Schools, labs and small shops that run a desktop CNC router need a replacement gantry: the two-axis bridge that carries the spindle across the table and plunges it into the work. They order it from a catalogue, bolt it to the base they own and look after it with hand tools. The router's base keeps its table axis, its 24 V adapter and its latching stop button with two contacts. The gantry must run all of these from a computer's USB port with ordinary G-code.

It works in wood, plastic and soft-metal dust, for hours on end. The spindle must not sink when the power goes. After a stop, nothing may move until the operator has homed the axes. Teachers also want to mount a board of their own on the back.

The maker is a small workshop that builds desktop machines. It cannot pay for moulds or dies, and one person assembles each gantry at a bench.

| Need | Target or limit |
|---|---|
| Yearly volume | 100 |
| Travel across / plunging | at least 220 / 45 mm |
| Speed across / plunging | 20 / 10 mm/s |
| Push along either axis | 70 N steady, 125 N peak |
| Cutting force at the spindle | 30 N |
| Free play along each axis under that force | 0.1 mm at most |
| Spindle | 1 kg, body 45 or 52 mm, 24 V, 3 A |
| Room for the table under the moving parts, spindle aside | at least 25 mm above the base |
| Size without spindle | 480 wide, 265 high, 215 mm deep at most |
| Mass without spindle | 4.2 kg at most |
| Base | two pairs of M5 screws from below, 360 mm apart; 20 mm front to back within a pair |
| Supply / table motor | 24 V, 5 A / 1.35 A rms |
| Customer's board | holes at 62 x 82.5 mm |
| Room air | up to 40 °C |

The designer's answer:

**What the tool does to the gantry**

Two cases size the structure: a 30 N cut and a 125 N plunge. The spindle has to hang ahead of everything that guides it, so each push also becomes a twist.

The plunge drive carries the slide and spindle, (0.5 + 1) kg x 9.81 = 15 N, plus the 30 N cut. That is 45 N, inside the 70 N rating.

**Two posts, two beams, two rods**

The base fixes two footings 360 mm apart. I stand a 20 x 40 aluminium extrusion on each, 144 mm tall, with its two end ports on the base's 20 mm screw spacing. Two 20 x 20 crossbeams, 340 mm long and 63 mm apart in height, join the posts at the rear. Two 12 mm rods, 72 mm apart, run in bought supports on the front.

The spindle axis comes out 87 mm ahead of the rods and 130 mm ahead of the footings' middle. If one post takes the whole 125 N, it tips about its rear edge, 150 mm from the load. The front base screw then pulls 125 x 150 x 30 / (30² + 10²) = 560 N, which an M5 screw in 14 mm of thread carries: about 5 MPa of shear, in aluminium that yields near 100.

On the cross rods the same push makes a pair of forces of 125 x 87 / 72 = 151 N. Each rod has two ball bushings rated at 410 N.

**Options weighed at the limits**

| Choice | Option | Result | Taken |
|---|---|---|---|
| Drive | Belt on a 20-tooth, 2 mm pitch pulley | 125 N x 6.4 mm = 0.80 N m; the cross motor holds 0.378 | no |
| | Tr8 screw, 8 mm lead | slope 0.36 exceeds friction 0.15, so the thread alone does not hold the spindle | no |
| | Tr8 screw, 2 mm lead | slope 0.09, holds by itself | yes |
| Cross rods | 10 mm | a 30 N push up or down at the spindle twists the pair with 30 x 87 / 72 = 36 N on each; at mid-span of 346 mm that bends one 0.30 mm, ends taken as hinged | no |
| | 12 mm | 0.15 mm | yes |
| Carriage and slide | Milled aluminium | about 600 cm³ x 1.5 g/cm³ = 0.9 kg more, about 4.6 kg in all, over the limit | no |
| | Printed, seats machined | within the limit | yes |
| Screw thrust | Into the motor | its rotor floats 0.4 mm on a wave washer | no |
| | Into a bearing at the far end | motor and coupler carry torque only | yes |

**Torque for each axis**

With friction 0.15, each newton of thrust takes 0.86 N mm. A 61 N spring pushes two lead nuts apart to take up backlash, and costs 61 x (0.86 + 0.20) = 65 N mm of drag.

- 70 N needs about 0.13 N m; 125 N needs about 0.17 N m.
- The cross motor, a NEMA 17 at 1.53 A rms, holds 0.42 x 1.53 / 1.7 = 0.378 N m. It turns at 600 rpm for 20 mm/s.
- The plunge motor is the same type at 1.04 A rms and holds 0.257 N m. It turns at 300 rpm. I keep its current low because its seat is PETG. I estimate its case at 67 °C in 40 °C air. PETG softens from about 70 °C, so the margin isn't shown: the seat must be measured, and the current cut if it runs that hot.

A stalled cross motor can push (378 − 65) / 0.86 = 360 N. One 625 bearing per screw takes the thrust both ways, clamped in its seat by a steel retainer.

**Carriage and slide**

The carriage has two end walls, 126 mm apart inside. Two 12 mm plunge rods span them, 59 mm apart. The slide is 59 mm long, enough for one 57 mm bushing on each rod. Ledges 2 and 9.5 mm thick stop it, which leaves 126 − 59 − 11.5 = 55.5 mm of travel.

The clamp is bored 52 mm; a slit sleeve reduces it to 45 mm. Two M4 bolts at 0.6 N m pull 750 N each. Washers 12 mm across keep that to 8 MPa on the plastic. The slide and sleeve are ABS because the spindle runs warm.

The plunge motor stands 19 mm off the carriage on aluminium spacers. They are screwed to an aluminium adapter on the bench, so the motor's own screws never clamp plastic.

The cross travel is 249 mm. A clip that gauges the rods' spacing and a steady for the screw ride on the rods. Both nest in a recess in the carriage's side, so they cost no travel.

**Ends of travel**

Each end has a switch and a solid stop. The stop acts with the lever pressed 3.1 mm; the switch opens at 2 mm. About 1.1 mm at each end is therefore lost to normal work.

**Controller and leads**

The gap between the crossbeams is 43 mm wide and 20 mm deep. A 42 mm wide board fits in it, away from the cutter. An aluminium plate closes the front and takes the drivers' 5 W into both beams. A hood closes the back.

The board carries three stepper drivers, the spindle switch and a processor for ordinary G-code over USB, whose socket and lead aren't drawn yet. The drive rail needs 4.3 A. One contact of the stop button cuts that rail. The other lets the board hold its processor in reset, and it restarts locked. The usual firmware would lift that lock on the $X command, or not set it at all once homing is switched off in its settings. It must be altered to refuse $X and to keep its homing lock whatever settings are sent, so that only homing frees the axes; that change isn't in the model yet. An axis left on its far switch may therefore have to be wound off by hand at its screw, with the stop button pressed.

Four leads move with the carriage: plunge motor, spindle and two switches. They lie in an open duct, then hang in one loop 170 mm long; the ends of travel need 162 mm.

**Pieces at a hundred a year**

| Pieces | Material | Process and what it asks |
|---|---|---|
| Uprights, crossbeams | aluminium 6063-T6 | sawn extrusion; ports tapped, posts drilled |
| Cross and plunge rods | hardened shaft steel | cut and chamfered; plunge rods grooved |
| Tail block | aluminium 6061-T6 | milled from flat bar; one face locates bearing and retainer |
| Motor plate, bearing retainers | mild steel S235 | laser-cut flat, 3 mm, zinc plated |
| Motor adapter, backing rings, controller plate | aluminium 5052-H32 | laser-cut flat |
| Carriage | PETG | printed, then each axis's seats cut in one set-up |
| Spindle slide, sleeve | ABS | printed; the slide's seats then cut in one set-up |
| Frame, brackets, strikers, duct, strap, covers, clip, steady, bushing spacers | PETG | printed; pieces that flex lie so that they bend along the layers |
| Preload springs | spring steel | coiled |
| Switch boards, controller | FR4 | etched and soldered |

Motors, screws with nut pairs, bushings, bearings, rod supports, couplers, switches and plugs are bought.

**Assembly and service**

The frame goes together first, with its slot nuts and controller. The slide is completed on the bench and set between the carriage walls. The plunge rods then slip in from the motor end. The cross rods, screw and supports are threaded on to the carriage, and the group is laid on the frame. Its bushings space the supports before these are tightened. The screw then centres the tail block and cross motor. Two screws free the controller's hood from behind, wherever the carriage stands.

**Check against the brief**

| Target | Verdict |
|---|---|
| 100 a year | met: no mould or die |
| Travel 220 / 45 mm | met: 249 / 55.5 between stops, about 247 / 53 between switches |
| Speed 20 / 10 mm/s | to be tested: the torques above are holding values |
| Push 70 / 125 N | to be tested at speed; holding torque is 2.2 and 1.5 times the peak need, but the tail bearings may be too small for the peak |
| Cutting force 30 N | to be tested for give at the cutter |
| Free play 0.1 mm | to be tested: the nuts stay tight to 61 N, but the tail bearing has axial play of its own, to be worked out from its clearance class |
| Spindle 1 kg, 45 or 52 mm, 3 A | met for size and supply; grip to be tested |
| Table room 25 mm | met: 32 mm |
| Size 480 x 265 x 215 mm | met: 432 x 239 x 190, and about 195 deep with the cable loop |
| Mass 4.2 kg | met on estimate: about 3.7 kg, against 3.2 first assumed |
| Base screws | met: M5 threads, 360 and 20 mm apart |
| Supply and table motor | met: 4.3 A drive rail and 0.1 A for the 5 V rail, of 5 A; the table's driver gives 1.35 A rms |
| Customer's board | hole pattern met, with four bosses on the rear frame; the screws' hold in their plain 3 mm holes to be tested, and a board with solder pins below needs spacers |
| Power loss and stop | power loss met: self-locking screws; stop not yet met: it restarts locked, but $X lifts the lock until the firmware is altered |
| Dust, 40 °C | to be tested over hours of running, for wear and heat |

These weak spots remain:

- The spindle's 87 mm overhang costs stiffness: rods that bend 0.15 mm in opposite directions lift or lower the spindle by 2 x 0.15 x 87 / 72 = 0.36 mm at mid-span, and their direct sag adds 0.06 mm. Clamped ends will lessen this; the buyer must still say what give is allowed, or the rods must be thicker.
- A push above 61 N against a spring opens the backlash.
- A stall loads the small tail bearing with 360 N. A quarter of its static rating, the usual limit along the axis for so small a bore, is only some 0.1 to 0.17 kN, so even the 125 N peak may pass it. This stays open: each screw needs a bearing made for thrust.
- On its first run through the last 29 mm of cross travel the carriage pushes the clip and steady along, with about 10 N. They then stay at that end until slid back by hand.
- Both axes run without encoders, so a stall loses position until the next homing.
- A customer's board covers the hood and must come off first.

design.py (build123d, millimetres) builds the pieces and their assembly, and ends with product, the parts list, where each made piece names the folder of its shop programs. Its other words: bodies: what moves as one, the first standing still; joins: how the copies of a body hold; joints: a tree, each at 0 in the pose drawn; after: joints that move first; holds_by: the pair that keeps a setting, or hand, or load; stops: copies that meet at the end of a range; couples: gears, screws, belts and cables; followers: pushed along until they touch; cables: drawn only; order: each copy with the way it comes from, and how far; show: about six seconds of the product at work; stands: false if it is held, hung or bolted down; mounted: what a wall, door or bench holds; part_of: the larger machine; in_place: wound, tied or threaded where it sits; yearly: how many are made in a year; spec: the ratings, loads, sizes and flows of such a product; drives: what moves each axis; tools: tool points with their payload; unit: two parts of one bought reducer or screw; tolerances: datums, sizes and fits that matter, by piece. Part 1 of 3:

FILE: design.py
"""Two-axis gantry of a desktop CNC router, with a printed plunge carriage, standing on its side.

The cross screw stands on the z axis, the plunge screw runs along x, and the spindle clamp points to +y.
"""
from build123d import *


# Holes and edges
M3_CLEAR, M4_CLEAR, M5_CLEAR = 3.4, 4.5, 5.5
M3_SINK, M5_SINK = 6.8, 11.3  # for ISO 10642 heads
M3_HEAD_ROOM, M5_HEAD_ROOM, DRIVER_ROOM, PRINT_PLAY = 6.5, 9, 5, 0.3
TAPPING_PILOT, TAPPING_L = 2.3, 8  # for 2.9 thread-forming screws
INSERT_D, INSERT_L = 4, 4
LEAD_IN = 0.5

# Frame
CELL = 20  # side of one cell of the extrusions
PORT_D, LIP = 4.2, 1.8
V_SLOT = dict(opening=6.2, vee=1.4, width=11, floor=5.8, depth=6.1)
T_SLOT = dict(opening=5.2, vee=0.2, width=11.4, floor=5.2, depth=6.3)
UPRIGHT_FOOT_X, UPRIGHT_HEAD_X = -87, 57
BEAM_L, BEAM_X = 340, (-16, 47)
BEAM_THREAD, FOOT_THREAD, HEAD_THREAD = 14, 14, 11  # tapped depths
FRAME_SCREW_SEAT = 6.3

# Guide rods and their supports, type SK12
ROD_D = 12
CROSS_ROD_L, CROSS_ROD_X = 382, (-36, 36)
PLUNGE_ROD_L, PLUNGE_ROD_Z = 145, (-29.5, 29.5)
SUPPORT_CENTRE, SUPPORT_H, SUPPORT_T, SUPPORT_FOOT_H = 23, 37.5, 14, 6
SUPPORT_W, SUPPORT_FOOT_W, SUPPORT_HOLES, SUPPORT_SLIT = 20, 42, 32, 1.5
PINCH_H = 33.5
BUSH_D, BUSH_L, LONG_BUSH_L = 21, 30, 57  # LM12UU and LM12LUU
ROD_PASSAGE, BUSH_SPACER_D, BUSH_SPACER_L = 17, 20.6, 5
ROD_FIT, BUSH_FIT = 11.95, 20.95  # these fits in the prints only centre; shoulders, rings and keepers hold
KEEPER_D, KEEPER_T, KEEPER_ROOM, KEEPER_OFFSET = 9, 0.8, 9.5, 13.8  # ISO 7093 washers over the bushings' rims
CROSS_BUSH_SUNK, PLUNGE_BUSH_SUNK, KEEPER_RELIEF = 3.5, 0.75, (7.5, 1.5)
RING_D, RING_T, RING_GROOVE_D, RING_GROOVE_W, RING_PLAY = 18.5, 1.1, 9, 1.15, 0.3  # DIN 6799 on the plunge rods

# Motors, NEMA 17
MOTOR_SIDE, MOTOR_L, MOTOR_CORNER, MOTOR_HOLES = 42.3, 40, 4.2, 31
MOTOR_PILOT_D, MOTOR_PILOT_H, MOTOR_THREAD = 22, 2, 4.5
SHAFT_D, SHAFT_L, SHAFT_FLAT, SHAFT_FLAT_L = 5, 24, 2, 15
FRONT_CAP, REAR_CAP, CAP_SPIGOT, CAP_EYE, STATOR_D = 9.4, 11, 1.7, 9, 50.3
STATOR_BORE, YOKE_BORE, POLES, POLE_W, COIL_END = 26, 37, 8, 4, 2.5
MOTOR_BEARING_Z, ROTOR_FLOAT, WAVE_WASHER = (-6.5, -37.5), 0.4, (15.6, 12, 0.8)  # the rotor floats each way on its wave washer
MOTOR_SOCKET, MOTOR_PLUG, MOTOR_SOCKET_Z = (14, 5, 4.6), (12.6, 7, 3.2), -36.6  # JST PH
PLATE_W, PLATE_BACK, PLATE_FRONT, PLATE_T, PLATE_R = 39, -46, 21, 3, 5
PLATE_SCREW_X, PLATE_BORE = (-10, 10), 22.3

# Screw drives
COUPLER_D, COUPLER_L = 14, 25
CROSS_COUPLER_GAP, PLUNGE_COUPLER_GAP = 11, 17  # from the motor's face
COUPLER_SEAT, SET_SCREW_Z, SET_SCREW = 12, (21, 6), (4, 5)  # one set screw on the shaft's flat, one on the lead screw's
SCREW_D, SCREW_LEAD, CROSS_SCREW_L, PLUNGE_SCREW_L, SCREW_FLAT_L = 8, 2, 358, 125, 9  # Tr8 x 2, from its shoulder
JOURNAL_D, JOURNAL_L, JOURNAL_THREAD, TAIL_NUT = 5, 8.8, 5.3, (8, 2.5)  # h6, with an M5 tip for an ISO 4035 nut
NUT_FLANGE_D, NUT_FLANGE_T, NUT_D, NUT_STUB, NUT_L, NUT_CIRCLE = 22, 3.5, 10.2, 1.5, 15, 16
DOG_W, DOG_L, PRELOAD_NUT_Z, PRELOAD_RIM_D, PRELOAD_RIM_T = 3, 7, 14.5, 14, 3  # the dogs enter their slots before the spring is loaded
SPRING_D, SPRING_WIRE, SPRING_COILS, SPRING_FREE, SPRING_FITTED = 13.8, 1.6, 3, 25.5, 20.5  # 61 N; cut, rod clip and steady push 44 N against it
NUT_POCKET_D, NUT_POCKET_L, NUT_FLOOR, NUT_PILOT_D = 23, 45, 6.5, 10.25
BACKING_D, BACKING_BORE, BACKING_T = 24, 8.6, 2
BEARING_D, BEARING_W, BEARING_INNER_D, BEARING_WINDOW = 16, 5, 8.5, 12.5  # 625
RETAINER_HEEL, RETAINER_SCREWS, RETAINER_THREAD, BEARING_NIP, SEAT_BAND = -19, [(-7, -10), (7, -10)], 6, 0.04, 0.05
TAIL_W, TAIL_T, TAIL_BACK, TONGUE_W, TONGUE_H = 22, 9, -42.5, 5.8, 2.4
TAIL_SCREW_X, TAIL_SEAT, TONGUE_L, TAIL_FIT = (-4.7, 4.7), 6, 2.8, 15.99

# Pieces on the long rods
EYE_D = 16
EYE_FIT, EYE_SLIT = 11.92, 1  # sprung eyes that slip at a few newtons
CLIP_Z, CLIP_H, CLIP_FRONT, CLIP_MOUTH = 60, 15, 12, 11.4
CLIP_BAR, JAW_ROOT = 6, 10
STEADY_Z, STEADY_H, STEADY_T, STEADY_HUB_D = 35, 5, 2.4, 13
STEADY_BORE = 8.6

# Carriage, about the cross screw at its mid height
CARRIAGE_Z, CARRIAGE_H, CARRIAGE_BACK = 298.5, 91, 15
TOOL_END_X, MOTOR_END_X = -55, 93
TOOL_WALL_Y, TOOL_WALL_CORNER, MOTOR_WALL_Y, MOTOR_WALL_CORNER = 49.5, 8, 56, 14.5
PLUNGE_Y, KNOCK_OUT_D = 34.5, 7.5
WALL, COUPLER_WINDOW, MOTOR_SCREW_SUNK, INSERT_HOLE_L = 11, 18, 4, 7
RECESS_X, RECESS_Y, RECESS_H = (-45, 45), (-12.5, 12.5), 20.5  # takes in the steady and the rod clip, either way round
STOP_PAD_X, STOP_PAD_Y = (30, 36), 11.5  # pads in front of the rods, which land on the upper supports
SWITCH_RELIEF_X, SWITCH_RELIEF_Y, SWITCH_RELIEF_H = (64.5, 73.5), -6, 1  # spares the lower switch as the carriage lands on the lower supports
LEDGE_Y = 21.5  # the slide's end stops
MOTOR_STAND_OFF = 19
SPACER_D, SPACER_BORE, SPACER_L = 6, 3.2, 20
ADAPTER_T, ADAPTER_WINDOW, ADAPTER_GAP, ADAPTER_R = 2, 29, 6, 3.7
ADAPTER_SCREWS = [(-12.5, -24.5), (-12.5, 24.5), (-26, 0)]  # beside the motor, under the duct and its lugs
HORN_D, HORN_GAP, HORN_BACK, PILOT_SEAT_D = 28, 16, -4.3, 22.04  # two horns that centre the motor's pilot

# Strikers, on the carriage's upper face
STRIKER_H, STRIKER_FOOT, STRIKER_Y = 9.4, 2.6, (13, 41.5)
RAMP_Y, RAMP_TOP = (22, 30.5), 2.4
DEPTH_STRIKER_X, DEPTH_STRIKER_BACK, DEPTH_STRIKER_REACH = -53, -45, 64
DEPTH_STRIKER_FACE, STRIKER_RIB_H, STRIKER_RIB_Y = -36.5, 5.5, 24
TRIP_X, TRIP_W, TRIP_H, TRIP_TOP, TRIP_FOOT = 67.7, 4.4, 4, 3, 2
TRIP_SPAN, TRIP_Y, TRIP_CHEEK = (52, 90), (-8, 9.5), (1.8, 2.6)
DEPTH_STRIKER_SCREWS = [(-48.3, 18), (-48.3, 36)]
HOME_STRIKER_SCREWS = [(86.6, 17.6), (86.6, 36)]
TRIP_SCREWS = [(60, 2), (78, 2)]

# Spindle slide, about the plunge screw at its tool end
SLIDE_X, SLIDE_L, SLIDE_H, SLIDE_STEP_Y, SLIDE_SHOULDER_Y = 8, 59, 89, 15.5, 31
SLIDE_BACK, CLAMP_L = 16, 39
SPINDLE_Y, CLAMP_BORE, CLAMP_D, CLAMP_H, CLAMP_FRONT, CLAMP_SLIT = 52.5, 52, 65, 84, 71, 6
CLAMP_CORNER, CLAMP_BEVEL, CLAMP_ROOT = 2.5, 4, 3
GROOVES, GROOVE_W, GROOVE_DEPTH = 8, 6, 2.5  # air grooves; the slit takes the place of one
BOLT_X, BOLT_Z, BOLT_SEAT_Y, BOLT_L, BOLT_NUT_Y = (10, 29), 34, 65, 30, 42
CLAMP_WASHER = (12, 4.3, 1)  # ISO 7093 under heads and nuts: 0.6 N m makes 750 N and 8 MPa
NUT_SLOT, M4_WASHER, M5_WASHER = (7.3, 5.3), (9, 4.3, 0.8), (10, 5.3, 1)
SLEEVE_D, SLEEVE_BORE, SLEEVE_RIM_D, NOTCH_W, NOTCH_R = 51.8, 45, 60, 7.5, 24
SLEEVE_RIM_T = 3
PAD_H, PAD_HOLE_L, PAD_PILOT_L = 2.5, 5.5, 7

# Switch cover, in the slide's plan
COVER_H, COVER_T, COVER_L = 11.4, 1.6, 72
COVER_BACK, COVER_STEP_Y, COVER_SNOUT_Y, COVER_FRONT = -16.5, -10, 9.5, 38
COVER_STEP_X, COVER_SKIRT, COVER_WINDOW = 25, 6.5, 7.4
COVER_CREASE_Z, COVER_CREASE = (2, 4), 0.6
POST_D, POSTS = 9, [(29.5, -3), (29.5, 23)]

# End-stop boards, about their middle
BOARD_L, BOARD_W, BOARD_T, BOARD_HOLE = 40, 16, 1.6, 3.2
BOARD_SCREWS, BOARD_SPARE_HOLES = [(-16.2, -5), (2.8, -5)], [(17, -5), (17, 5)]
SWITCH_X, SWITCH_L, SWITCH_H, SWITCH_T = -6.7, 12.8, 6.5, 5.8
SWITCH_PITCH, SWITCH_PIN_Y = 5.08, 0
LEVER_PIVOT, LEVER_L, LEVER_W, LEVER_LIFT = (-1.3, -8.3), 16, 4, 17
XH_PITCH, XH_DEEP, XH_T, XH_PLUG_T, XH_PLUG_IN, XH_PLUG_OUT = 2.5, 7, 5.8, 4.1, 5, 2.8  # JST XH
SOCKET_MOUTH_X, SOCKET_PIN_X = 15.8, 7.8
PIN_D, PIN_HOLE, PIN_L, PLUG_GRIP = 0.7, 1, 2.8, 0.05
SLIDE_BOARD_Y = 8.5

# Switch brackets, about the middle of an upright's end
BRACKET_T, BRACKET_STEP, BOSS_D = 5, 21, 5.6
UPPER_BRACKET = dict(reach=66, side=1, board=(46, 1), turn=0, boss=1.4, notch=3)
LOWER_BRACKET = dict(reach=61.5, side=-1, board=(39, -2), turn=180, boss=2.4, notch=4)
PIN_RELIEF = 1.4

# Cable duct, about the plunge motor's face
DUCT_GAP, DUCT_W, DUCT_DEEP, DUCT_BORE = 0.2, 21, 10.2, 15.4
DUCT_START_Y, DUCT_BEND_Y, DUCT_BEND_R, DUCT_SPOUT = -26, -72, 14.5, 9
DUCT_NECK_D, DUCT_NECK_L, DUCT_LIP_D, DUCT_LIP_L = 19.4, 4.5, 21.6, 2.5
TIE_Y, TIE_SLOT = (-35, -67.5), (7.5, 2.1)
UPPER_RIB_FACETS = [(-15.5, -60), (-13, -63), (-11, -68.5)]
SPINDLE_SOCKET, SPINDLE_SOCKET_AT = (10.2, 5.2, 13), (-4.64, -45)  # XT30
SADDLE_D, SADDLE_GAP, LUG_X, LUG_Z, LUG_W = 13, 0.3, -5.7, 23.7, 6.8
STRAP_RIB_T, STRAP_RIB_L = 1.5, 41

# Board frame
FRAME_Z, EAR_SPAN, EAR_D, EAR_H = 299.6, 111, 12, 4.4
FRAME_HOLES, FRAME_BOSS_D, FRAME_BOSS_HOLE, FRAME_H, FRAME_BAR = (62, 82.5), 8.5, 3, 5, 2.8
GUSSET_H, GUSSET_L = 3.4, 18

# Controller, in the bay between the crossbeams, under the board frame; its x runs up the beams
CONTROL_L, CONTROL_W, CONTROL_Z, CONTROL_GAP = 91, 42, 298.5, 4.5
CONTROL_SCREWS, HOOD_SCREWS, TIE_HOLES = [(-22.5, -2.5), (38, 6)], [(-5.5, -16.5), (5.5, 16.5)], [(-42.2, -1), (-42.2, -13)]
DRIVER_X, DRIVER_Y, MOTOR_HEADER_Y = dict(cross=34.5, plunge=20, table=5.5), -4, -17
LIMIT_HEADER_X, LIMIT_HEADER_Y, BASE_HEADER = dict(upper=38, home=31.5, depth=25, lower=18.5), 14.5, (12, 12)
TERMINAL_AT, TERMINAL_PITCH, TERMINAL_MOUTH = (-35.3, -9.4), 3.5, (4.5, 5)
SINK_W, SINK_T, SINK_R, SINK_SCREW_SPAN, STANDOFF_D, GAP_PAD = 73, 1.5, 3, 70, 4.2, (42, 12)
HOOD_T, HOOD_RIM_T, HOOD_POST_D, BUTTON_HEAD_H = 1.4, 1, (6.4, 5), 1.65
P_CLIP_Z, P_CLIP_D, P_CLIP_T, P_CLIP_W, P_CLIP_REACH = 225, 6, 1.2, 10, 11

CROSS_RANGE, PLUNGE_RANGE = (-227, 22), (-42.5, 13)

# Places that follow from the sizes
UPRIGHT_Y = -SUPPORT_CENTRE - CELL
FRONT_SLOT_Y, BEAM_Y = UPRIGHT_Y + CELL / 2, UPRIGHT_Y - CELL / 2
BEAM_Z = TAIL_T + CELL
UPRIGHT_Z = (BEAM_Z - CELL / 2, BEAM_Z + BEAM_L + CELL / 2)
STEADY_PARKED = UPRIGHT_Z[0] + SUPPORT_T / 2 - STEADY_Z
CLIP_PARKED = STEADY_Z + STEADY_PARKED + STEADY_H - CLIP_Z
TOP_Z = BEAM_Z + BEAM_L + CELL
CROSS_MOTOR_Z = TOP_Z + PLATE_T
PLUNGE_MOTOR_X = MOTOR_END_X + MOTOR_STAND_OFF
ADAPTER_X, HORN_X = PLUNGE_MOTOR_X - SPACER_L - ADAPTER_T, PLUNGE_MOTOR_X - PRINT_PLAY
DECK_Z = CARRIAGE_Z + CARRIAGE_H / 2
BUSH_SEAT_L = CROSS_BUSH_SUNK + 2 * BUSH_L + BUSH_SPACER_L
LONG_SEAT_L = PLUNGE_BUSH_SUNK + LONG_BUSH_L
CROSS_KEEPER_X, PLUNGE_KEEPER_Z = [[s * (rods[1] - KEEPER_OFFSET) for s in (-1, 1)] for rods in (CROSS_ROD_X, PLUNGE_ROD_Z)]
RING_Z = PLUNGE_ROD_L - WALL - RING_PLAY - RING_GROOVE_W
STOP_PAD_H = UPRIGHT_Z[1] - SUPPORT_T / 2 - DECK_Z - CROSS_RANGE[1]
BEARING_SEAT_L = BEARING_W - BEARING_NIP
BEAM_SPAN = BEAM_X[1] - BEAM_X[0]
CONTROL_HOLES = CONTROL_SCREWS + HOOD_SCREWS
SINK_SCREWS = [(i * SINK_SCREW_SPAN / 2, j * BEAM_SPAN / 2) for i in (-1, 1) for j in (-1, 1)]
PAD_Z = SLIDE_H / 2 + PAD_H
STATOR_TOP, STATOR_L = CAP_SPIGOT - FRONT_CAP, MOTOR_L - FRONT_CAP - REAR_CAP + 2 * CAP_SPIGOT
MOTOR_SCREWS = [(i * MOTOR_HOLES / 2, j * MOTOR_HOLES / 2) for i in (-1, 1) for j in (-1, 1)]
NUT_SCREWS = [(i * NUT_CIRCLE / 2, j * NUT_CIRCLE / 2) for i, j in ((1, 0), (0, 1), (-1, 0), (0, -1))]
SWITCH_PINS = [(SWITCH_X + k * SWITCH_PITCH, SWITCH_PIN_Y) for k in (1, 0, -1)]
SOCKET_PINS = [(SOCKET_PIN_X, k * XH_PITCH) for k in (1.5, 0.5, -0.5, -1.5)]
GROOVE_ANGLES = [k * 360 / GROOVES for k in range(1, GROOVES)]

LOW = (Align.CENTER, Align.CENTER, Align.MIN)
HIGH = (Align.CENTER, Align.CENTER, Align.MAX)
PX, PY, PZ, NX, NY, NZ = (1, 0, 0), (0, 1, 0), (0, 0, 1), (-1, 0, 0), (0, -1, 0), (0, 0, -1)


def facing(origin, normal, x_dir=None):
    """A place at origin whose z axis is normal."""
    return Location(Plane(origin, x_dir=x_dir, z_dir=normal))


def board_on(bracket):
    """Where an end-stop board lies on its bracket."""
    return Location((*bracket["board"], BRACKET_T + bracket["boss"]), (0, 0, bracket["turn"]))


def spots(place, points):
    """The plan positions of points of something that lies at place."""
    return [tuple((place * Pos(*point)).position)[:2] for point in points]


SLIDE_BOARDS = [Location((BOARD_W / 2, SLIDE_BOARD_Y, PAD_Z), (0, 0, -90)), Location((SLIDE_L - BOARD_W / 2, SLIDE_BOARD_Y, PAD_Z), (0, 0, 90))]
HEADER_SPOTS = ({name: Location((x, MOTOR_HEADER_Y), -90) for name, x in DRIVER_X.items()}
                | {name: Pos(x, LIMIT_HEADER_Y) for name, x in LIMIT_HEADER_X.items()} | {"base": Pos(*BASE_HEADER)})


# ---------------------------------------------------------------- shared features

def block(xs, ys, zs, mode=Mode.ADD):
    """A box between two values on each axis."""
    with Locations((sum(xs) / 2, sum(ys) / 2, sum(zs) / 2)):
        Box(abs(xs[1] - xs[0]), abs(ys[1] - ys[0]), abs(zs[1] - zs[0]), mode=mode)


def outline(*corners, mode=Mode.ADD):
    """A polygon through the corners, whichever way round they run."""
    area = sum(a[0] * b[1] - a[1] * b[0] for a, b in zip(corners, corners[1:] + corners[:1]))
    Polygon(*(corners if area > 0 else corners[::-1]), align=None, mode=mode)


def both_sides(*corners):
    """Corners above the first axis, followed by their mirror images below it."""
    return *corners, *[(u, -v) for u, v in reversed(corners)]


def bore(d, depth, mouth=0):
    """A flat-bottomed hole down from each current place; mouth is the diameter of its 90 degree countersink."""
    Cylinder(d / 2, depth, align=HIGH, mode=Mode.SUBTRACT)
    if mouth:
        Cone(d / 2, mouth / 2, (mouth - d) / 2, align=HIGH, mode=Mode.SUBTRACT)


def seat(d, depth):
    """A bore with a lead-in chamfer."""
    bore(d, depth, d + 2 * LEAD_IN)


def keeper_seat(sunk):
    bore(KEEPER_ROOM, sunk)
    bore(TAPPING_PILOT, sunk + TAPPING_L)


def nut_housing(mouth, length):
    """Pocket and floor for a lead nut, and behind the floor a well for its backing ring."""
    well, well_l = mouth * Pos(0, 0, -NUT_POCKET_L - NUT_FLOOR), length - NUT_POCKET_L - NUT_FLOOR
    with Locations(mouth):
        seat(NUT_POCKET_D, NUT_POCKET_L)
        bore(NUT_PILOT_D, length)
        with Locations(*NUT_SCREWS):
            bore(M3_CLEAR, length)
    with Locations(well):
        bore(BACKING_D + 2 * PRINT_PLAY, well_l)


def slot_corners(opening, vee, width, floor, depth):
    """One slot of an extrusion, in the face at +x of its cell."""
    face = CELL / 2
    return both_sides((face, opening / 2 + vee), (face - vee, opening / 2), (face - LIP, opening / 2), (face - LIP, width / 2),
                      (face - depth + (width - floor) / 2, width / 2), (face - depth, floor / 2))


# ---------------------------------------------------------------- frame

def upright(side):
    """V-slot 20 x 40, along x; the frame screws are sunk from +z (side 1) or -z (side -1)."""
    core, skin = CELL / 2 - V_SLOT["depth"], CELL / 2 - LIP
    waist, flat, neck = CELL / 2 - core, V_SLOT["floor"] / 2, 2.7
    with BuildPart() as bar:
        with BuildSketch(Plane.YZ.offset(UPRIGHT_FOOT_X)):
            RectangleRounded(2 * CELL, CELL, 0.5)
            with Locations(*[Location((s * CELL / 2, 0), turn) for s in (-1, 1) for turn in (90, -90, 90 - 90 * s)]):
                outline(*slot_corners(**V_SLOT), mode=Mode.SUBTRACT)
            half = [(waist, flat), (neck, flat + waist - neck), (neck, skin)]
            outline(*both_sides(*half, *[(-u, v) for u, v in reversed(half)]), mode=Mode.SUBTRACT)
            with GridLocations(CELL, 0, 2, 1):
                Circle(PORT_D / 2, mode=Mode.SUBTRACT)
        extrude(amount=UPRIGHT_HEAD_X - UPRIGHT_FOOT_X)
        for x, way, depth in ((UPRIGHT_HEAD_X, PX, HEAD_THREAD), (UPRIGHT_FOOT_X, NX, FOOT_THREAD)):
            with Locations(*[facing((x, s * CELL / 2, 0), way) for s in (-1, 1)]):
                bore(5, depth)
        with Locations(*[facing((x, -CELL / 2, side * CELL / 2), (0, 0, side)) for x in BEAM_X]):
            bore(M5_CLEAR, CELL)
            bore(M5_HEAD_ROOM, FRAME_SCREW_SEAT)
    return bar.part


def make_upper_upright():
    return upright(1)


def make_lower_upright():
    return upright(-1)


def make_crossbeam():
    with BuildPart() as bar:
        with BuildSketch():
            RectangleRounded(CELL, CELL, 0.5)
            with PolarLocations(0, 4):
                outline(*slot_corners(**T_SLOT), mode=Mode.SUBTRACT)
            Circle(PORT_D / 2, mode=Mode.SUBTRACT)
        extrude(amount=BEAM_L)
        with Locations(facing((0, 0, 0), NZ), facing((0, 0, BEAM_L), PZ)):
            bore(5, BEAM_THREAD)
    return bar.part


def round_bar(d, length):
    with BuildPart() as bar:
        Cylinder(d / 2, length, align=LOW)
        chamfer(bar.edges().filter_by(GeomType.CIRCLE), LEAD_IN)
    return bar.part


def make_cross_rod():
    return round_bar(ROD_D, CROSS_ROD_L)


def make_plunge_rod():
    bar = round_bar(ROD_D, PLUNGE_ROD_L)
    with BuildPart() as rod:
        add(bar)
        with BuildSketch(Plane.XY.offset(RING_Z)):
            Circle(ROD_D)
            Circle(RING_GROOVE_D / 2, mode=Mode.SUBTRACT)
        extrude(amount=RING_GROOVE_W, mode=Mode.SUBTRACT)
    return rod.part


def make_motor_plate():
    with BuildPart() as plate:
        with BuildSketch():
            with Locations((0, (PLATE_BACK + PLATE_FRONT) / 2)):
                RectangleRounded(PLATE_W, PLATE_FRONT - PLATE_BACK, PLATE_R)
            Circle(PLATE_BORE / 2, mode=Mode.SUBTRACT)  # NEMA 17 face
            with Locations(*MOTOR_SCREWS):
                Circle(M3_CLEAR / 2, mode=Mode.SUBTRACT)
            with Locations(*[(x, FRONT_SLOT_Y) for x in PLATE_SCREW_X]):
                Circle(M5_CLEAR / 2, mode=Mode.SUBTRACT)
        extrude(amount=PLATE_T)
    return plate.part


def make_tail_block():
    """Aluminium: the screw's thrust acts 33 mm from its screws, and bends it with about 70 MPa."""
    with BuildPart() as tail:
        with BuildSketch():
            Circle(TAIL_W / 2)
            Rectangle(TAIL_W, -TAIL_BACK, align=(Align.CENTER, Align.MAX))
        extrude(amount=TAIL_T)
        with Locations(*[(s * (TAIL_W - TONGUE_L) / 2, FRONT_SLOT_Y, TAIL_T) for s in (-1, 1)]):
            Box(TONGUE_L, TONGUE_W, TONGUE_H, align=LOW)
        with Locations((0, 0, TAIL_T)):
            seat(TAIL_FIT, BEARING_SEAT_L)  # K7 for a 625 bearing
            bore(BEARING_WINDOW, TAIL_T)
            with Locations(*RETAINER_SCREWS):
                bore(3, RETAINER_THREAD)
        with Locations(*[(x, FRONT_SLOT_Y, TAIL_T) for x in TAIL_SCREW_X]):
            bore(M5_CLEAR, TAIL_T)
        with BuildSketch():
            with Locations((0, FRONT_SLOT_Y)):
                SlotCenterToCenter(TAIL_SCREW_X[1] - TAIL_SCREW_X[0], M5_HEAD_ROOM)
        extrude(amount=TAIL_SEAT, mode=Mode.SUBTRACT)
    return tail.part


def make_board_frame():
    across, along = FRAME_HOLES
    ear_x, edge = BEAM_SPAN / 2, (along + FRAME_BAR) / 2
    with BuildPart() as frame:
        with BuildSketch():
            Rectangle(across + FRAME_BAR, along + FRAME_BAR)
            Rectangle(across - FRAME_BAR, along - FRAME_BAR, mode=Mode.SUBTRACT)
            with GridLocations(across, along, 2, 2):
                Circle(FRAME_BOSS_D / 2)
        extrude(amount=FRAME_H)
        with BuildSketch():
            for i in (-1, 1):
                for j in (-1, 1):
                    gusset = [(ear_x, edge), (ear_x - GUSSET_L, edge), (ear_x - GUSSET_L + EAR_SPAN / 2 - edge, EAR_SPAN / 2), (ear_x, EAR_SPAN / 2)]
                    outline(*[(i * x, j * y) for x, y in gusset])
        extrude(amount=GUSSET_H)
        with GridLocations(2 * ear_x, EAR_SPAN, 2, 2):
            Cylinder(EAR_D / 2, EAR_H, align=LOW)
            Hole(M5_CLEAR / 2)
        with GridLocations(across, along, 2, 2):
            Hole(FRAME_BOSS_HOLE / 2)
    return frame.part


def switch_bracket(sizes):
    edge, board = sizes["side"] * CELL / 2, board_on(sizes)
    notch = sizes["side"] * sizes["notch"] - edge
    with BuildPart() as bracket:
        with BuildSketch():
            outline((-CELL, edge), (-CELL, -edge), (BRACKET_STEP, -edge), (BRACKET_STEP, notch), (sizes["reach"], notch), (sizes["reach"], edge))
        extrude(amount=BRACKET_T)
        with Locations(*[(s * CELL / 2, 0, BRACKET_T) for s in (-1, 1)]):
            bore(M5_CLEAR, BRACKET_T, M5_SINK)
        with Locations(board * Pos(0, 0, -sizes["boss"])):
            with Locations((SWITCH_X, SWITCH_PIN_Y)):
                Box(SWITCH_L, 3, PIN_RELIEF, align=HIGH, mode=Mode.SUBTRACT)
            with Locations((SOCKET_PIN_X, 0)):
                Box(3, 4 * XH_PITCH, PIN_RELIEF, align=HIGH, mode=Mode.SUBTRACT)
            with Locations(*BOARD_SCREWS, *BOARD_SPARE_HOLES):
                Cylinder(BOSS_D / 2, sizes["boss"], align=LOW)
            with Locations(*BOARD_SCREWS):
                Hole(TAPPING_PILOT / 2)
            with Locations(*BOARD_SPARE_HOLES):
                Hole(BOARD_HOLE / 2)
    return bracket.part


def make_upper_bracket():
    return switch_bracket(UPPER_BRACKET)


def make_lower_bracket():
    return switch_bracket(LOWER_BRACKET)


def make_rod_clip():
    """Snaps on from the front and gauges the rods' spacing. Like the steady, it slides when a hand or the carriage pushes it."""
    reach = CROSS_ROD_X[1] + EYE_D / 2
    with BuildPart() as clip:
        with BuildSketch():
            with Locations((0, CLIP_FRONT - CLIP_BAR / 2)):
                Rectangle(2 * reach, CLIP_BAR)
            with Locations(*[(x, 0) for x in CROSS_ROD_X]):
                Circle(EYE_D / 2)
                Rectangle(EYE_D, CLIP_FRONT, align=(Align.CENTER, Align.MIN))
                Circle(EYE_FIT / 2, mode=Mode.SUBTRACT)
                Rectangle(CLIP_MOUTH, EYE_D, align=(Align.CENTER, Align.MAX), mode=Mode.SUBTRACT)
                with GridLocations(CLIP_MOUTH - EYE_SLIT, 0, 2, 1):  # slits that free the jaws
                    Rectangle(EYE_SLIT, JAW_ROOT, align=(Align.CENTER, Align.MIN), mode=Mode.SUBTRACT)
        extrude(amount=CLIP_H)
    return clip.part


def make_screw_steady():
    """Its slit eyes spring onto both rods; its middle eye keeps the cross screw from whipping."""
    with BuildPart() as steady:
        with BuildSketch():
            SlotCenterToCenter(CROSS_ROD_X[1] - CROSS_ROD_X[0], EYE_D)
        extrude(amount=STEADY_T)
        Cylinder(STEADY_HUB_D / 2, STEADY_H, align=LOW)
        with Locations(*[(x, 0, STEADY_H) for x in CROSS_ROD_X]):
            Cylinder(EYE_D / 2, STEADY_H, align=HIGH)
            seat(EYE_FIT, STEADY_H)
            Box(EYE_SLIT, EYE_D, STEADY_H, align=(Align.CENTER, Align.MIN, Align.MAX), mode=Mode.SUBTRACT)
        with Locations((0, 0, STEADY_H)):
            seat(STEADY_BORE, STEADY_H)
    return steady.part


# ---------------------------------------------------------------- drive parts

def make_bearing_retainer():
    """Clamps a tail bearing's outer ring in its seat, so that this one bearing takes the screw's thrust both ways."""
    with BuildPart() as retainer:
        with BuildSketch() as blank:
            Circle(TAIL_W / 2)
            Rectangle(TAIL_W, -RETAINER_HEEL, align=(Align.CENTER, Align.MAX))
            fillet(blank.vertices().group_by(Axis.Y)[0], 1.5)
            Circle(BEARING_WINDOW / 2, mode=Mode.SUBTRACT)
            with Locations(*RETAINER_SCREWS):
                Circle(M3_CLEAR / 2, mode=Mode.SUBTRACT)
        extrude(amount=PLATE_T)
    return retainer.part


def make_backing_ring():
    """Spreads the pull of a lead nut's four screws over the printed floor: 8 MPa at 0.3 N m."""
    with BuildPart() as ring:
        Cylinder(BACKING_D / 2, BACKING_T, align=LOW)
        Hole(BACKING_BORE / 2)
        with Locations(*NUT_SCREWS):
            Hole(M3_CLEAR / 2)
    return ring.part


def adapter_outline(play):
    with BuildSketch() as blank:
        RectangleRounded(PLATE_W + 2 * play, PLATE_W + 2 * play, ADAPTER_R - 1 + play)
        for x, y in ADAPTER_SCREWS:
            SlotCenterPoint((x, y / 2) if y else (x / 2, y), (x, y), 2 * (ADAPTER_R + play))
    return blank.sketch


def make_motor_adapter():
    """The plunge motor is screwed to it on the bench, metal on metal. Its gap at +x admits the key of the shaft's set screw."""
    blank = adapter_outline(0)
    with BuildPart() as adapter:
        with BuildSketch():
            add(blank)
            Circle(ADAPTER_WINDOW / 2, mode=Mode.SUBTRACT)
            Rectangle(PLATE_W, ADAPTER_GAP, align=(Align.MIN, Align.CENTER), mode=Mode.SUBTRACT)
            with Locations(*MOTOR_SCREWS, *ADAPTER_SCREWS):  # NEMA 17 pattern
                Circle(M3_CLEAR / 2, mode=Mode.SUBTRACT)
        extrude(amount=ADAPTER_T)
    return adapter.part


def tube(d, bore_d, length):
    with BuildPart() as sleeve:
        Cylinder(d / 2, length, align=LOW)
        Hole(bore_d / 2)
    return sleeve.part


def make_bushing_spacer():
    return tube(BUSH_SPACER_D, ROD_PASSAGE, BUSH_SPACER_L)


def make_preload_spring():
    return tube(SPRING_D, SPRING_D - 2 * SPRING_WIRE, SPRING_FITTED)


# ---------------------------------------------------------------- carriage

def make_carriage():
    top, home_stop = CARRIAGE_H / 2, SLIDE_X + SLIDE_L + PLUNGE_RANGE[1]
    cheek_w, cheek_h = TRIP_CHEEK
    adapter_floor, pocket = Plane((ADAPTER_X, PLUNGE_Y, 0), x_dir=PY, z_dir=PX), adapter_outline(PRINT_PLAY)
    with BuildPart() as carriage:
        block((TOOL_END_X, MOTOR_END_X), (-CARRIAGE_BACK, CARRIAGE_BACK), (-top, top))
        fillet(carriage.edges().filter_by(Axis.Z).group_by(Axis.Y)[0], CARRIAGE_BACK)
        for x, front, corner in ((TOOL_END_X, TOOL_WALL_Y, TOOL_WALL_CORNER), (MOTOR_END_X - WALL, MOTOR_WALL_Y, MOTOR_WALL_CORNER)):
            with BuildSketch(Plane.YZ.offset(x)):
                outline(*both_sides((CARRIAGE_BACK, top), (front - corner, top), (front, top - corner)))
            extrude(amount=WALL)
        # ledges that stop the slide before a switch bottoms
        for xs in ((TOOL_END_X + WALL, SLIDE_X + PLUNGE_RANGE[0]), (home_stop, MOTOR_END_X - WALL)):
            block(xs, (CARRIAGE_BACK, LEDGE_Y), (-top, top))
        # likewise on the cross axis
        for s in (-1, 1):
            block([s * x for x in STOP_PAD_X], (STOP_PAD_Y, CARRIAGE_BACK), (top, top + STOP_PAD_H))
        block(SWITCH_RELIEF_X, (SWITCH_RELIEF_Y, CARRIAGE_BACK), (-top, SWITCH_RELIEF_H - top), Mode.SUBTRACT)
        # cheeks that hold the cross striker's nose
        for x in (TRIP_X - TRIP_W / 2 - 0.2 - cheek_w, TRIP_X + TRIP_W / 2 + 0.2):
            with BuildSketch(Plane.YZ.offset(x)):
                outline((-CARRIAGE_BACK, top), (TRIP_Y[0] - 0.3, top), (TRIP_Y[0] - 0.3, top + cheek_h / 2), (TRIP_Y[0] - cheek_h, top + cheek_h), (-CARRIAGE_BACK, top + cheek_h))
            extrude(amount=cheek_w)
        # cross axis: seats for LM12UU bushings and the Tr8 nut
        block(RECESS_X, RECESS_Y, (-top, RECESS_H - top), Mode.SUBTRACT)
        with Locations(*[(x, 0, top) for x in CROSS_ROD_X]):
            seat(BUSH_FIT, BUSH_SEAT_L)
            bore(ROD_PASSAGE, CARRIAGE_H)
        with Locations(*[(x, 0, top) for x in CROSS_KEEPER_X]):
            keeper_seat(CROSS_BUSH_SUNK)
        nut_housing(Pos(0, 0, top), CARRIAGE_H)
        # plunge rods: they slip through the motor wall, H7, and are pressed only into the tool wall
        with Locations(*[facing((MOTOR_END_X, PLUNGE_Y, z), PX) for z in PLUNGE_ROD_Z]):
            seat(ROD_D, WALL)
        with Locations(*[facing((TOOL_END_X + WALL, PLUNGE_Y, z), PX) for z in PLUNGE_ROD_Z]):
            seat(ROD_FIT, PLUNGE_ROD_L + TOOL_END_X + WALL - MOTOR_END_X)
            bore(KNOCK_OUT_D, WALL)
        # 625 tail bearing and its retainer
        with Locations(facing((TOOL_END_X + WALL, PLUNGE_Y, 0), PX, NZ)):
            seat(BEARING_D, BEARING_SEAT_L)
            bore(BEARING_WINDOW, WALL)
            with Locations(*RETAINER_SCREWS):
                bore(INSERT_D, INSERT_HOLE_L)
        block((TOOL_END_X + WALL, SLIDE_X), (CARRIAGE_BACK, LEDGE_Y), (-TAIL_W / 2 - PRINT_PLAY, TAIL_W / 2 + PRINT_PLAY), Mode.SUBTRACT)
        # motor: pocket for its adapter, and horns with a seat for the NEMA 17 pilot
        extrude(adapter_floor * pocket, amount=MOTOR_END_X - ADAPTER_X, mode=Mode.SUBTRACT)
        with Locations(adapter_floor):
            with Locations(*MOTOR_SCREWS):
                bore(M3_HEAD_ROOM, MOTOR_SCREW_SUNK)
            with Locations(*ADAPTER_SCREWS):
                bore(INSERT_D, PAD_HOLE_L)
        with BuildSketch(adapter_floor):
            Circle(HORN_D / 2)
            Rectangle(HORN_D, HORN_GAP, mode=Mode.SUBTRACT)
            with Locations((HORN_BACK, 0)):
                Rectangle(HORN_D, HORN_D, align=(Align.MAX, Align.CENTER), mode=Mode.SUBTRACT)
        extrude(amount=HORN_X - ADAPTER_X)
        with Locations(facing((HORN_X, PLUNGE_Y, 0), PX)):
            seat(PILOT_SEAT_D, MOTOR_PILOT_H)
        # window for the coupler, notched for the retainer's driver, and a hole for the set screw's key
        with BuildSketch(adapter_floor.offset(MOTOR_END_X - WALL - ADAPTER_X)):
            Circle(COUPLER_WINDOW / 2)
            for z, y in RETAINER_SCREWS:
                SlotCenterPoint((y / 2, z / 2), (y, z), DRIVER_ROOM)
        extrude(amount=WALL + MOTOR_STAND_OFF, mode=Mode.SUBTRACT)
        with Locations(facing((PLUNGE_MOTOR_X - PLUNGE_COUPLER_GAP - COUPLER_L + SET_SCREW_Z[0], MOTOR_WALL_Y, 0), PY)):
            bore(DRIVER_ROOM, MOTOR_WALL_Y - PLUNGE_Y)
        with Locations(*[facing((MOTOR_END_X - WALL, PLUNGE_Y, z), NX) for z in PLUNGE_KEEPER_Z]):
            bore(*KEEPER_RELIEF)
        with Locations(*[(x, y, top) for x, y in DEPTH_STRIKER_SCREWS + HOME_STRIKER_SCREWS + TRIP_SCREWS]):
            bore(INSERT_D, INSERT_HOLE_L)
    return carriage.part


def make_depth_striker():
    """Works the slide's switch at the tool end."""
    back, front = STRIKER_Y
    with BuildPart() as striker:
        with BuildSketch():
            outline((DEPTH_STRIKER_X, back), (DEPTH_STRIKER_FACE, back), (DEPTH_STRIKER_FACE, DEPTH_STRIKER_REACH),
                    (DEPTH_STRIKER_BACK + 1, DEPTH_STRIKER_REACH), (DEPTH_STRIKER_X, front))
        extrude(amount=STRIKER_H)
        block((DEPTH_STRIKER_X, DEPTH_STRIKER_FACE), STRIKER_Y, (STRIKER_FOOT, STRIKER_H), Mode.SUBTRACT)
        with BuildSketch(Plane.XZ):
            outline((DEPTH_STRIKER_X, STRIKER_FOOT), (DEPTH_STRIKER_BACK - 2, STRIKER_FOOT), (DEPTH_STRIKER_BACK, STRIKER_FOOT + 2),
                    (DEPTH_STRIKER_BACK, STRIKER_H), (DEPTH_STRIKER_X, STRIKER_H))
        extrude(amount=-DEPTH_STRIKER_REACH, mode=Mode.SUBTRACT)
        # rib under the neck, inside the carriage's wall
        with BuildSketch(Plane.YZ.offset(DEPTH_STRIKER_FACE)):
            outline((STRIKER_RIB_Y, 0), (front + STRIKER_RIB_H, 0), (front, -STRIKER_RIB_H), (STRIKER_RIB_Y, -STRIKER_RIB_H))
        extrude(amount=TOOL_END_X + WALL + 0.3 - DEPTH_STRIKER_FACE)
        with Locations(*[(x, y, STRIKER_FOOT) for x, y in DEPTH_STRIKER_SCREWS]):
            bore(M3_CLEAR, STRIKER_FOOT, M3_SINK)
    return striker.part


def make_home_striker():
    """Works the slide's switch at the motor end."""
    face = MOTOR_END_X - WALL
    with BuildPart() as striker:
        with BuildSketch(Plane.XZ.offset(-STRIKER_Y[1])):
            outline((face, 0), (MOTOR_END_X, 0), (MOTOR_END_X, STRIKER_H - WALL + RAMP_TOP), (face + RAMP_TOP, STRIKER_H), (face, STRIKER_H))
        extrude(amount=STRIKER_Y[1] - STRIKER_Y[0])
        for beside in zip(STRIKER_Y, RAMP_Y):
            block((face, MOTOR_END_X), beside, (STRIKER_FOOT, STRIKER_H), Mode.SUBTRACT)
        with Locations(*[(x, y, STRIKER_FOOT) for x, y in HOME_STRIKER_SCREWS]):
            bore(M3_CLEAR, STRIKER_FOOT, M3_SINK)
    return striker.part


def make_cross_striker():
    """Its nose works the switch on the upper upright."""
    (left, right), (back, front), middle = TRIP_SPAN, TRIP_Y, TRIP_SCREWS[0][1]
    with BuildPart() as striker:
        with BuildSketch() as foot:
            outline((left, back), (TRIP_X + TRIP_W, back), (right, middle - 2), (right, middle + 4), (TRIP_X + TRIP_W, front), (left, front))
            fillet(foot.vertices().group_by(Axis.X)[0], 8)
            fillet(foot.vertices().group_by(Axis.X)[-1], 3.5)
        extrude(amount=TRIP_FOOT)
        with BuildSketch(Plane.YZ.offset(TRIP_X)):
            outline((-CARRIAGE_BACK, 0), (back, 0), (back, TRIP_FOOT), (TRIP_TOP - CARRIAGE_BACK, TRIP_H), (-CARRIAGE_BACK, TRIP_H))
        extrude(amount=TRIP_W / 2, both=True)
        with Locations(*[(x, y, TRIP_FOOT) for x, y in TRIP_SCREWS]):
            bore(M3_CLEAR, TRIP_FOOT, M3_SINK)
    return striker.part


def saddle(side, xs, bar_xs, screw_hole):
    """Half of the clamp round the two rear motor spacers, on the +y (side 1) or -y (side -1) side of them."""
    axis_y = -MOTOR_HOLES / 2
    split, back = axis_y + side * SADDLE_GAP / 2, axis_y + side * SADDLE_D / 2
    spacers = [facing((xs[1], axis_y, s * MOTOR_HOLES / 2), PX, PZ) for s in (-1, 1)]
    with BuildPart() as half:
        with BuildSketch(Plane.YZ.offset(xs[0])):
            with Locations((axis_y, 0)):
                SlotCenterToCenter(MOTOR_HOLES, SADDLE_D, rotation=90)
        extrude(amount=xs[1] - xs[0])
        block(xs, (split, split - side * SADDLE_D), (-LUG_Z, LUG_Z), Mode.SUBTRACT)
        if bar_xs != xs:
            block((xs[0], bar_xs[0]), (split, back), (-DUCT_BORE / 2, DUCT_BORE / 2), Mode.SUBTRACT)
        with BuildSketch(Plane.XZ.offset(-max(split, back))):
            with Locations((LUG_X, 0)):
                SlotCenterToCenter(2 * LUG_Z, LUG_W, rotation=90)
        extrude(amount=abs(back - split))
        with Locations(*spacers):
            bore(SPACER_D, xs[1] - xs[0])
        with Locations(*[facing((LUG_X, max(split, back), s * LUG_Z), PY) for s in (-1, 1)]):
            bore(screw_hole, SADDLE_D)
    return half.part


def make_cable_duct():
    """An open trough that leads the moving cables from the plunge motor back to the frame and turns them along it."""
    rim, root = -DUCT_GAP, DUCT_GAP - MOTOR_STAND_OFF
    floor, start, spout_y = rim - DUCT_DEEP, -(MOTOR_HOLES + SADDLE_D) / 2, DUCT_BEND_Y - DUCT_BEND_R
    bend_axis, section = Axis((0, DUCT_BEND_Y, DUCT_BEND_R), NX), Plane.XZ.offset(-DUCT_BEND_Y)
    clamp = saddle(-1, (root, rim), (floor, rim), TAPPING_PILOT)
    with BuildPart() as duct:
        with BuildSketch(section):
            with Locations((rim, 0)):
                Circle(DUCT_DEEP)
                Rectangle(DUCT_W, DUCT_W, align=(Align.MIN, Align.CENTER), mode=Mode.SUBTRACT)
        extrude(amount=DUCT_BEND_Y - start)
        for z, facets in ((-DUCT_W / 2, []), (DUCT_BORE / 2, UPPER_RIB_FACETS)):
            with BuildSketch(Plane.XY.offset(z)):
                outline((rim, start), (root, start), *facets, (floor, DUCT_BEND_Y), (rim, DUCT_BEND_Y))
            extrude(amount=(DUCT_W - DUCT_BORE) / 2)
        add(clamp)
        with Locations(facing((rim, DUCT_START_Y, 0), PY, PX)):
            bore(DUCT_BORE, DUCT_START_Y - DUCT_BEND_Y)
            Sphere(DUCT_BORE / 2, mode=Mode.SUBTRACT)
        with Locations(*[(floor / 2, y, s * (DUCT_BORE - TIE_SLOT[1] - 0.2) / 2) for y in TIE_Y for s in (-1, 1)]):
            Box(DUCT_W, *TIE_SLOT, mode=Mode.SUBTRACT)
        # elbow
        with BuildSketch(section):
            with Locations((rim, 0)):
                Rectangle(DUCT_DEEP, DUCT_W, align=(Align.MAX, Align.CENTER))
                Circle(DUCT_BORE / 2, mode=Mode.SUBTRACT)
        revolve(axis=bend_axis, revolution_arc=90)
        # spout, with a neck for a cable sleeve
        lip = DUCT_SPOUT - DUCT_LIP_L
        with BuildSketch(Plane((rim, spout_y, DUCT_BEND_R), x_dir=PY, z_dir=PX)):
            outline((DUCT_BORE / 2, 0), (DUCT_W / 2 - 0.1, 0), (DUCT_W / 2 - 0.1, lip - DUCT_NECK_L), (DUCT_NECK_D / 2, lip - DUCT_NECK_L),
                    (DUCT_NECK_D / 2, lip), (DUCT_LIP_D / 2, lip), (DUCT_LIP_D / 2, DUCT_SPOUT), (DUCT_BORE / 2, DUCT_SPOUT))
        revolve(axis=Axis((rim, spout_y, 0), PZ), revolution_arc=180)
    return duct.part


def make_duct_strap():
    width = (LUG_X - LUG_W / 2, LUG_X + LUG_W / 2)
    half, back = saddle(1, width, width, BOARD_HOLE), (SADDLE_D - MOTOR_HOLES) / 2
    with BuildPart() as strap:
        add(half)
        block(width, (back, back + STRAP_RIB_T), (-STRAP_RIB_L / 2, STRAP_RIB_L / 2))
    return strap.part

# ---------------------------------------------------------------- slide

def make_spindle_slide():
    top, lug, bore_r = SLIDE_H / 2, CLAMP_H / 2, CLAMP_BORE / 2
    board_screws = [spot for board in SLIDE_BOARDS for spot in spots(board, BOARD_SCREWS)]
    board_rests = [spot for board in SLIDE_BOARDS for spot in spots(board, [(x, -y) for x, y in BOARD_SCREWS])]
    with BuildPart() as slide:
        # clamp block, bevelled towards the motor, and bushing block
        with BuildSketch(Plane.YZ):
            outline(*both_sides((SLIDE_STEP_Y, top), (SLIDE_SHOULDER_Y, top), (SLIDE_SHOULDER_Y + top - lug, lug),
                                (CLAMP_FRONT - CLAMP_CORNER, lug), (CLAMP_FRONT, lug - CLAMP_CORNER)))
        extrude(amount=CLAMP_L)
        with BuildSketch(Plane.XZ):
            for s in (-1, 1):
                outline((CLAMP_L - CLAMP_BEVEL, s * top), (CLAMP_L, s * top), (CLAMP_L, s * (top - CLAMP_BEVEL)))
        extrude(amount=lug - top - SLIDE_SHOULDER_Y, mode=Mode.SUBTRACT)
        block((0, SLIDE_L), (-SLIDE_BACK, SLIDE_STEP_Y), (-top, top))
        # barrel for a 52 mm spindle, with air grooves
        with Locations(facing((0, SPINDLE_Y, 0), PX, PZ)):
            Cylinder(CLAMP_D / 2, SLIDE_L, align=LOW)
        with BuildPart():
            with Locations(facing((CLAMP_L, SPINDLE_Y, 0), PX, PZ)):
                Cone(CLAMP_D / 2 + CLAMP_ROOT, CLAMP_D / 2, CLAMP_ROOT, align=LOW)
            block((0, SLIDE_L), (CLAMP_FRONT, CLAMP_FRONT + CLAMP_D), (-top, top), Mode.SUBTRACT)
        with Locations(facing((SLIDE_L, SPINDLE_Y, 0), PX, PZ)):
            seat(CLAMP_BORE, SLIDE_L)
        groove_r, flare = bore_r + GROOVE_DEPTH, SLEEVE_RIM_D / 2
        with BuildSketch(*[Plane(Pos(0, SPINDLE_Y, 0) * Rot(angle, 0, 0) * Plane.XZ.location) for angle in GROOVE_ANGLES]):
            outline((0, bore_r - 1), (SLIDE_L, bore_r - 1), (SLIDE_L, flare), (SLIDE_L - CLAMP_ROOT, groove_r), (0, groove_r))
        extrude(amount=GROOVE_W / 2, both=True, mode=Mode.SUBTRACT)
        block((0, SLIDE_L), (SPINDLE_Y - CLAMP_SLIT / 2, SPINDLE_Y + CLAMP_SLIT / 2), (0, top), Mode.SUBTRACT)
        # pinch bolts, with room to shut the whole slit, and slots for their nuts and washers
        washer_r, washer_t = (CLAMP_WASHER[0] + PRINT_PLAY) / 2, CLAMP_WASHER[2]
        for x in BOLT_X:
            with Locations(facing((x, CLAMP_FRONT, BOLT_Z), PY)):
                bore(M4_CLEAR, CLAMP_FRONT - BOLT_SEAT_Y + BOLT_L + CLAMP_SLIT)
                bore(2 * washer_r, CLAMP_FRONT - BOLT_SEAT_Y)
            block((x - NUT_SLOT[0] / 2, x + NUT_SLOT[0] / 2), (BOLT_NUT_Y - NUT_SLOT[1], BOLT_NUT_Y), (BOLT_Z - 4.2, top), Mode.SUBTRACT)
            block((x - washer_r, x + washer_r), (BOLT_NUT_Y - PRINT_PLAY, BOLT_NUT_Y + washer_t), (BOLT_Z - washer_r, top), Mode.SUBTRACT)
        # seats for LM12LUU bushings and the Tr8 nut
        with Locations(*[facing((SLIDE_L, 0, z), PX) for z in PLUNGE_ROD_Z]):
            seat(BUSH_FIT, LONG_SEAT_L)
            bore(ROD_PASSAGE, SLIDE_L)
        with Locations(*[facing((SLIDE_L, 0, z), PX) for z in PLUNGE_KEEPER_Z]):
            keeper_seat(PLUNGE_BUSH_SUNK)
        nut_housing(facing((SLIDE_L, 0, 0), PX, PY), SLIDE_L)
        # pads for the two end-stop boards and their cover
        with Locations((0, 0, PAD_Z)):
            with Locations(*board_screws, *board_rests):
                Cylinder(BOSS_D / 2, PAD_H, align=HIGH)
            with Locations(*board_screws):
                bore(TAPPING_PILOT, PAD_PILOT_L)
            with Locations(*POSTS):
                Cylinder(POST_D / 2, PAD_H, align=HIGH)
                bore(INSERT_D, PAD_HOLE_L)
    return slide.part


def make_spindle_sleeve():
    """Reduces the clamp to a 775 motor's 45 mm. The rim bears on z = 0; the slit is at +x."""
    with BuildPart() as sleeve:
        Cylinder(SLEEVE_D / 2, SLIDE_L, align=HIGH)
        chamfer(sleeve.edges().sort_by(Axis.Z)[0], LEAD_IN)
        Cylinder(SLEEVE_RIM_D / 2, SLEEVE_RIM_T, align=LOW)
        with Locations((0, 0, SLEEVE_RIM_T)):
            seat(SLEEVE_BORE, SLIDE_L + SLEEVE_RIM_T)
        with BuildSketch(*[Plane.XZ.rotated((0, 0, angle)) for angle in GROOVE_ANGLES]):
            outline((NOTCH_R, SLEEVE_RIM_T), (CLAMP_BORE / 2, -SLEEVE_RIM_T), (CLAMP_D / 2, -SLEEVE_RIM_T), (CLAMP_D / 2, SLEEVE_RIM_T))
        extrude(amount=NOTCH_W / 2, both=True, mode=Mode.SUBTRACT)
        block((0, CLAMP_D / 2), (-CLAMP_SLIT / 2, CLAMP_SLIT / 2), (-SLIDE_L, SLEEVE_RIM_T), Mode.SUBTRACT)
    return sleeve.part


def make_switch_cover():
    """Its posts stand on z = 0. The two switch leads run along its front wall and leave by the window in the snout."""
    under, wall_y = COVER_H - COVER_T, COVER_FRONT - COVER_T
    hem, end = CLAMP_H / 2 + 0.3 - PAD_Z, (COVER_L - COVER_T, COVER_L)
    with BuildPart() as cover:
        with BuildSketch(Plane.XY.offset(under)):
            outline((0, COVER_BACK), (COVER_STEP_X, COVER_BACK), (COVER_STEP_X + COVER_STEP_Y - COVER_BACK, COVER_STEP_Y), (SLIDE_L, COVER_STEP_Y),
                    (SLIDE_L, COVER_SNOUT_Y - 2), (SLIDE_L + 2, COVER_SNOUT_Y), (COVER_L, COVER_SNOUT_Y), (COVER_L, COVER_FRONT), (0, COVER_FRONT))
        extrude(amount=COVER_T)
        block((POSTS[1][0], COVER_L), (COVER_SNOUT_Y, wall_y - COVER_WINDOW), (under - COVER_T, under))
        block((0, COVER_L), (wall_y, COVER_FRONT), (hem, under))
        block((SLIDE_L + 2, COVER_L), (COVER_SNOUT_Y, COVER_SNOUT_Y + COVER_T), (0, under))
        block(end, (COVER_SNOUT_Y, SLIDE_STEP_Y), (0, under))
        block(end, (SLIDE_STEP_Y, COVER_FRONT), (-COVER_SKIRT, under))
        block(end, (wall_y - COVER_WINDOW, wall_y), (hem, under), Mode.SUBTRACT)
        with BuildSketch(Plane.XZ.offset(COVER_WINDOW - wall_y)):  # crease across the snout
            outline((COVER_L, COVER_CREASE_Z[1]), (COVER_L - COVER_CREASE, COVER_CREASE_Z[0]), (COVER_L - COVER_CREASE, -COVER_SKIRT), (COVER_L, -COVER_SKIRT))
        extrude(amount=wall_y - COVER_WINDOW - COVER_SNOUT_Y, mode=Mode.SUBTRACT)
        with Locations(*[(x, y, COVER_H) for x, y in POSTS]):
            Cylinder(POST_D / 2, COVER_H, align=HIGH)
            bore(M3_CLEAR, COVER_H, M3_SINK)
    return cover.part


# ---------------------------------------------------------------- boards

def make_switch_board():
    with BuildPart() as board:
        Box(BOARD_L, BOARD_W, BOARD_T, align=LOW)
        with Locations(*BOARD_SCREWS, *BOARD_SPARE_HOLES):
            Hole(BOARD_HOLE / 2)
        with Locations(*SWITCH_PINS, *SOCKET_PINS):
            Hole(PIN_HOLE / 2)
    return board.part


def pin_row(ways):
    return [(0, (k - (ways - 1) / 2) * XH_PITCH) for k in range(ways)]


def header_pins(name):
    """The pins of one of the controller's XH headers."""
    return spots(HEADER_SPOTS[name], pin_row(4 if name in DRIVER_X else 3 if name in LIMIT_HEADER_X else 5))


def make_controller():
    with BuildPart() as board:
        Box(CONTROL_L, CONTROL_W, BOARD_T, align=LOW)
        with Locations(*CONTROL_HOLES, *TIE_HOLES):
            Hole(BOARD_HOLE / 2)
        with Locations(*[pin for name in HEADER_SPOTS for pin in header_pins(name)]):
            Hole(PIN_HOLE / 2)
    return board.part


def make_controller_plate():
    """Shuts the controller's bay on the cutter's side, and leads the drivers' 5 W into both crossbeams, which lie on its top face."""
    with BuildPart() as plate:
        with BuildSketch():
            RectangleRounded(CONTROL_L, SINK_W, SINK_R)
            with Locations(*SINK_SCREWS):
                Circle(M3_CLEAR / 2, mode=Mode.SUBTRACT)
            with Locations(*CONTROL_HOLES):
                Circle(STANDOFF_D / 2, mode=Mode.SUBTRACT)
        extrude(amount=SINK_T)
    return plate.part


def make_controller_hood():
    """Lies flush in the board frame's window, with z = 0 on the crossbeams' backs. Two screws free it from behind, wherever the carriage stands."""
    length, width = FRAME_HOLES[1] - FRAME_BAR - 2 * PRINT_PLAY, BEAM_SPAN - CELL - 2 * PRINT_PLAY
    post_l = FRAME_H + CELL - CONTROL_GAP - BOARD_T
    with BuildPart() as hood:
        with Locations((FRAME_Z - CONTROL_Z, 0)):
            Box(length, width, FRAME_H, align=LOW)
            Box(length, width - 2 * HOOD_RIM_T, FRAME_H - HOOD_T, align=LOW, mode=Mode.SUBTRACT)
        with Locations(*[(x, y, FRAME_H) for x, y in HOOD_SCREWS]):
            Cylinder(HOOD_POST_D[0] / 2, post_l, align=HIGH)
            bore(M3_CLEAR, post_l, M3_SINK)
        with Locations(*[(x, y, FRAME_H) for x, y in CONTROL_SCREWS]):
            Cylinder(HOOD_POST_D[1] / 2, post_l - BUTTON_HEAD_H, align=HIGH)
    return hood.part


# ---------------------------------------------------------------- bought: stepper motor (face on z = 0, shaft up, socket at -y)

def stator_outline():
    with BuildSketch() as lamination:
        Rectangle(MOTOR_SIDE, MOTOR_SIDE)
        Circle(STATOR_D / 2, mode=Mode.INTERSECT)
    return lamination.sketch


def motor_cap(inner, length, bearing_depth):
    """An end cap below the plane inner, which faces the stator."""
    spigot = stator_outline()
    with BuildPart() as cap:
        with BuildSketch(inner) as square:
            Rectangle(MOTOR_SIDE, MOTOR_SIDE)
            chamfer(square.vertices(), MOTOR_CORNER)
        extrude(amount=-length)
        extrude(inner * spigot, amount=-CAP_SPIGOT, mode=Mode.SUBTRACT)
        with BuildSketch(inner):
            Circle(YOKE_BORE / 2)
            Circle(BEARING_D / 2 + 2, mode=Mode.SUBTRACT)
        extrude(amount=-CAP_SPIGOT - COIL_END - 1, mode=Mode.SUBTRACT)
        with Locations(inner):
            bore(BEARING_D, bearing_depth)
            bore(CAP_EYE, length)
    return cap.part


def make_motor_front_cap():
    blank = motor_cap(Plane((0, 0, -FRONT_CAP), x_dir=PX, z_dir=NZ), FRONT_CAP, FRONT_CAP + MOTOR_BEARING_Z[0] + BEARING_W + ROTOR_FLOAT)
    with BuildPart() as cap:
        add(blank)
        Cylinder(MOTOR_PILOT_D / 2, MOTOR_PILOT_H, align=LOW)
        Hole(CAP_EYE / 2)
        with Locations(*MOTOR_SCREWS):
            bore(3, MOTOR_THREAD)
    return cap.part
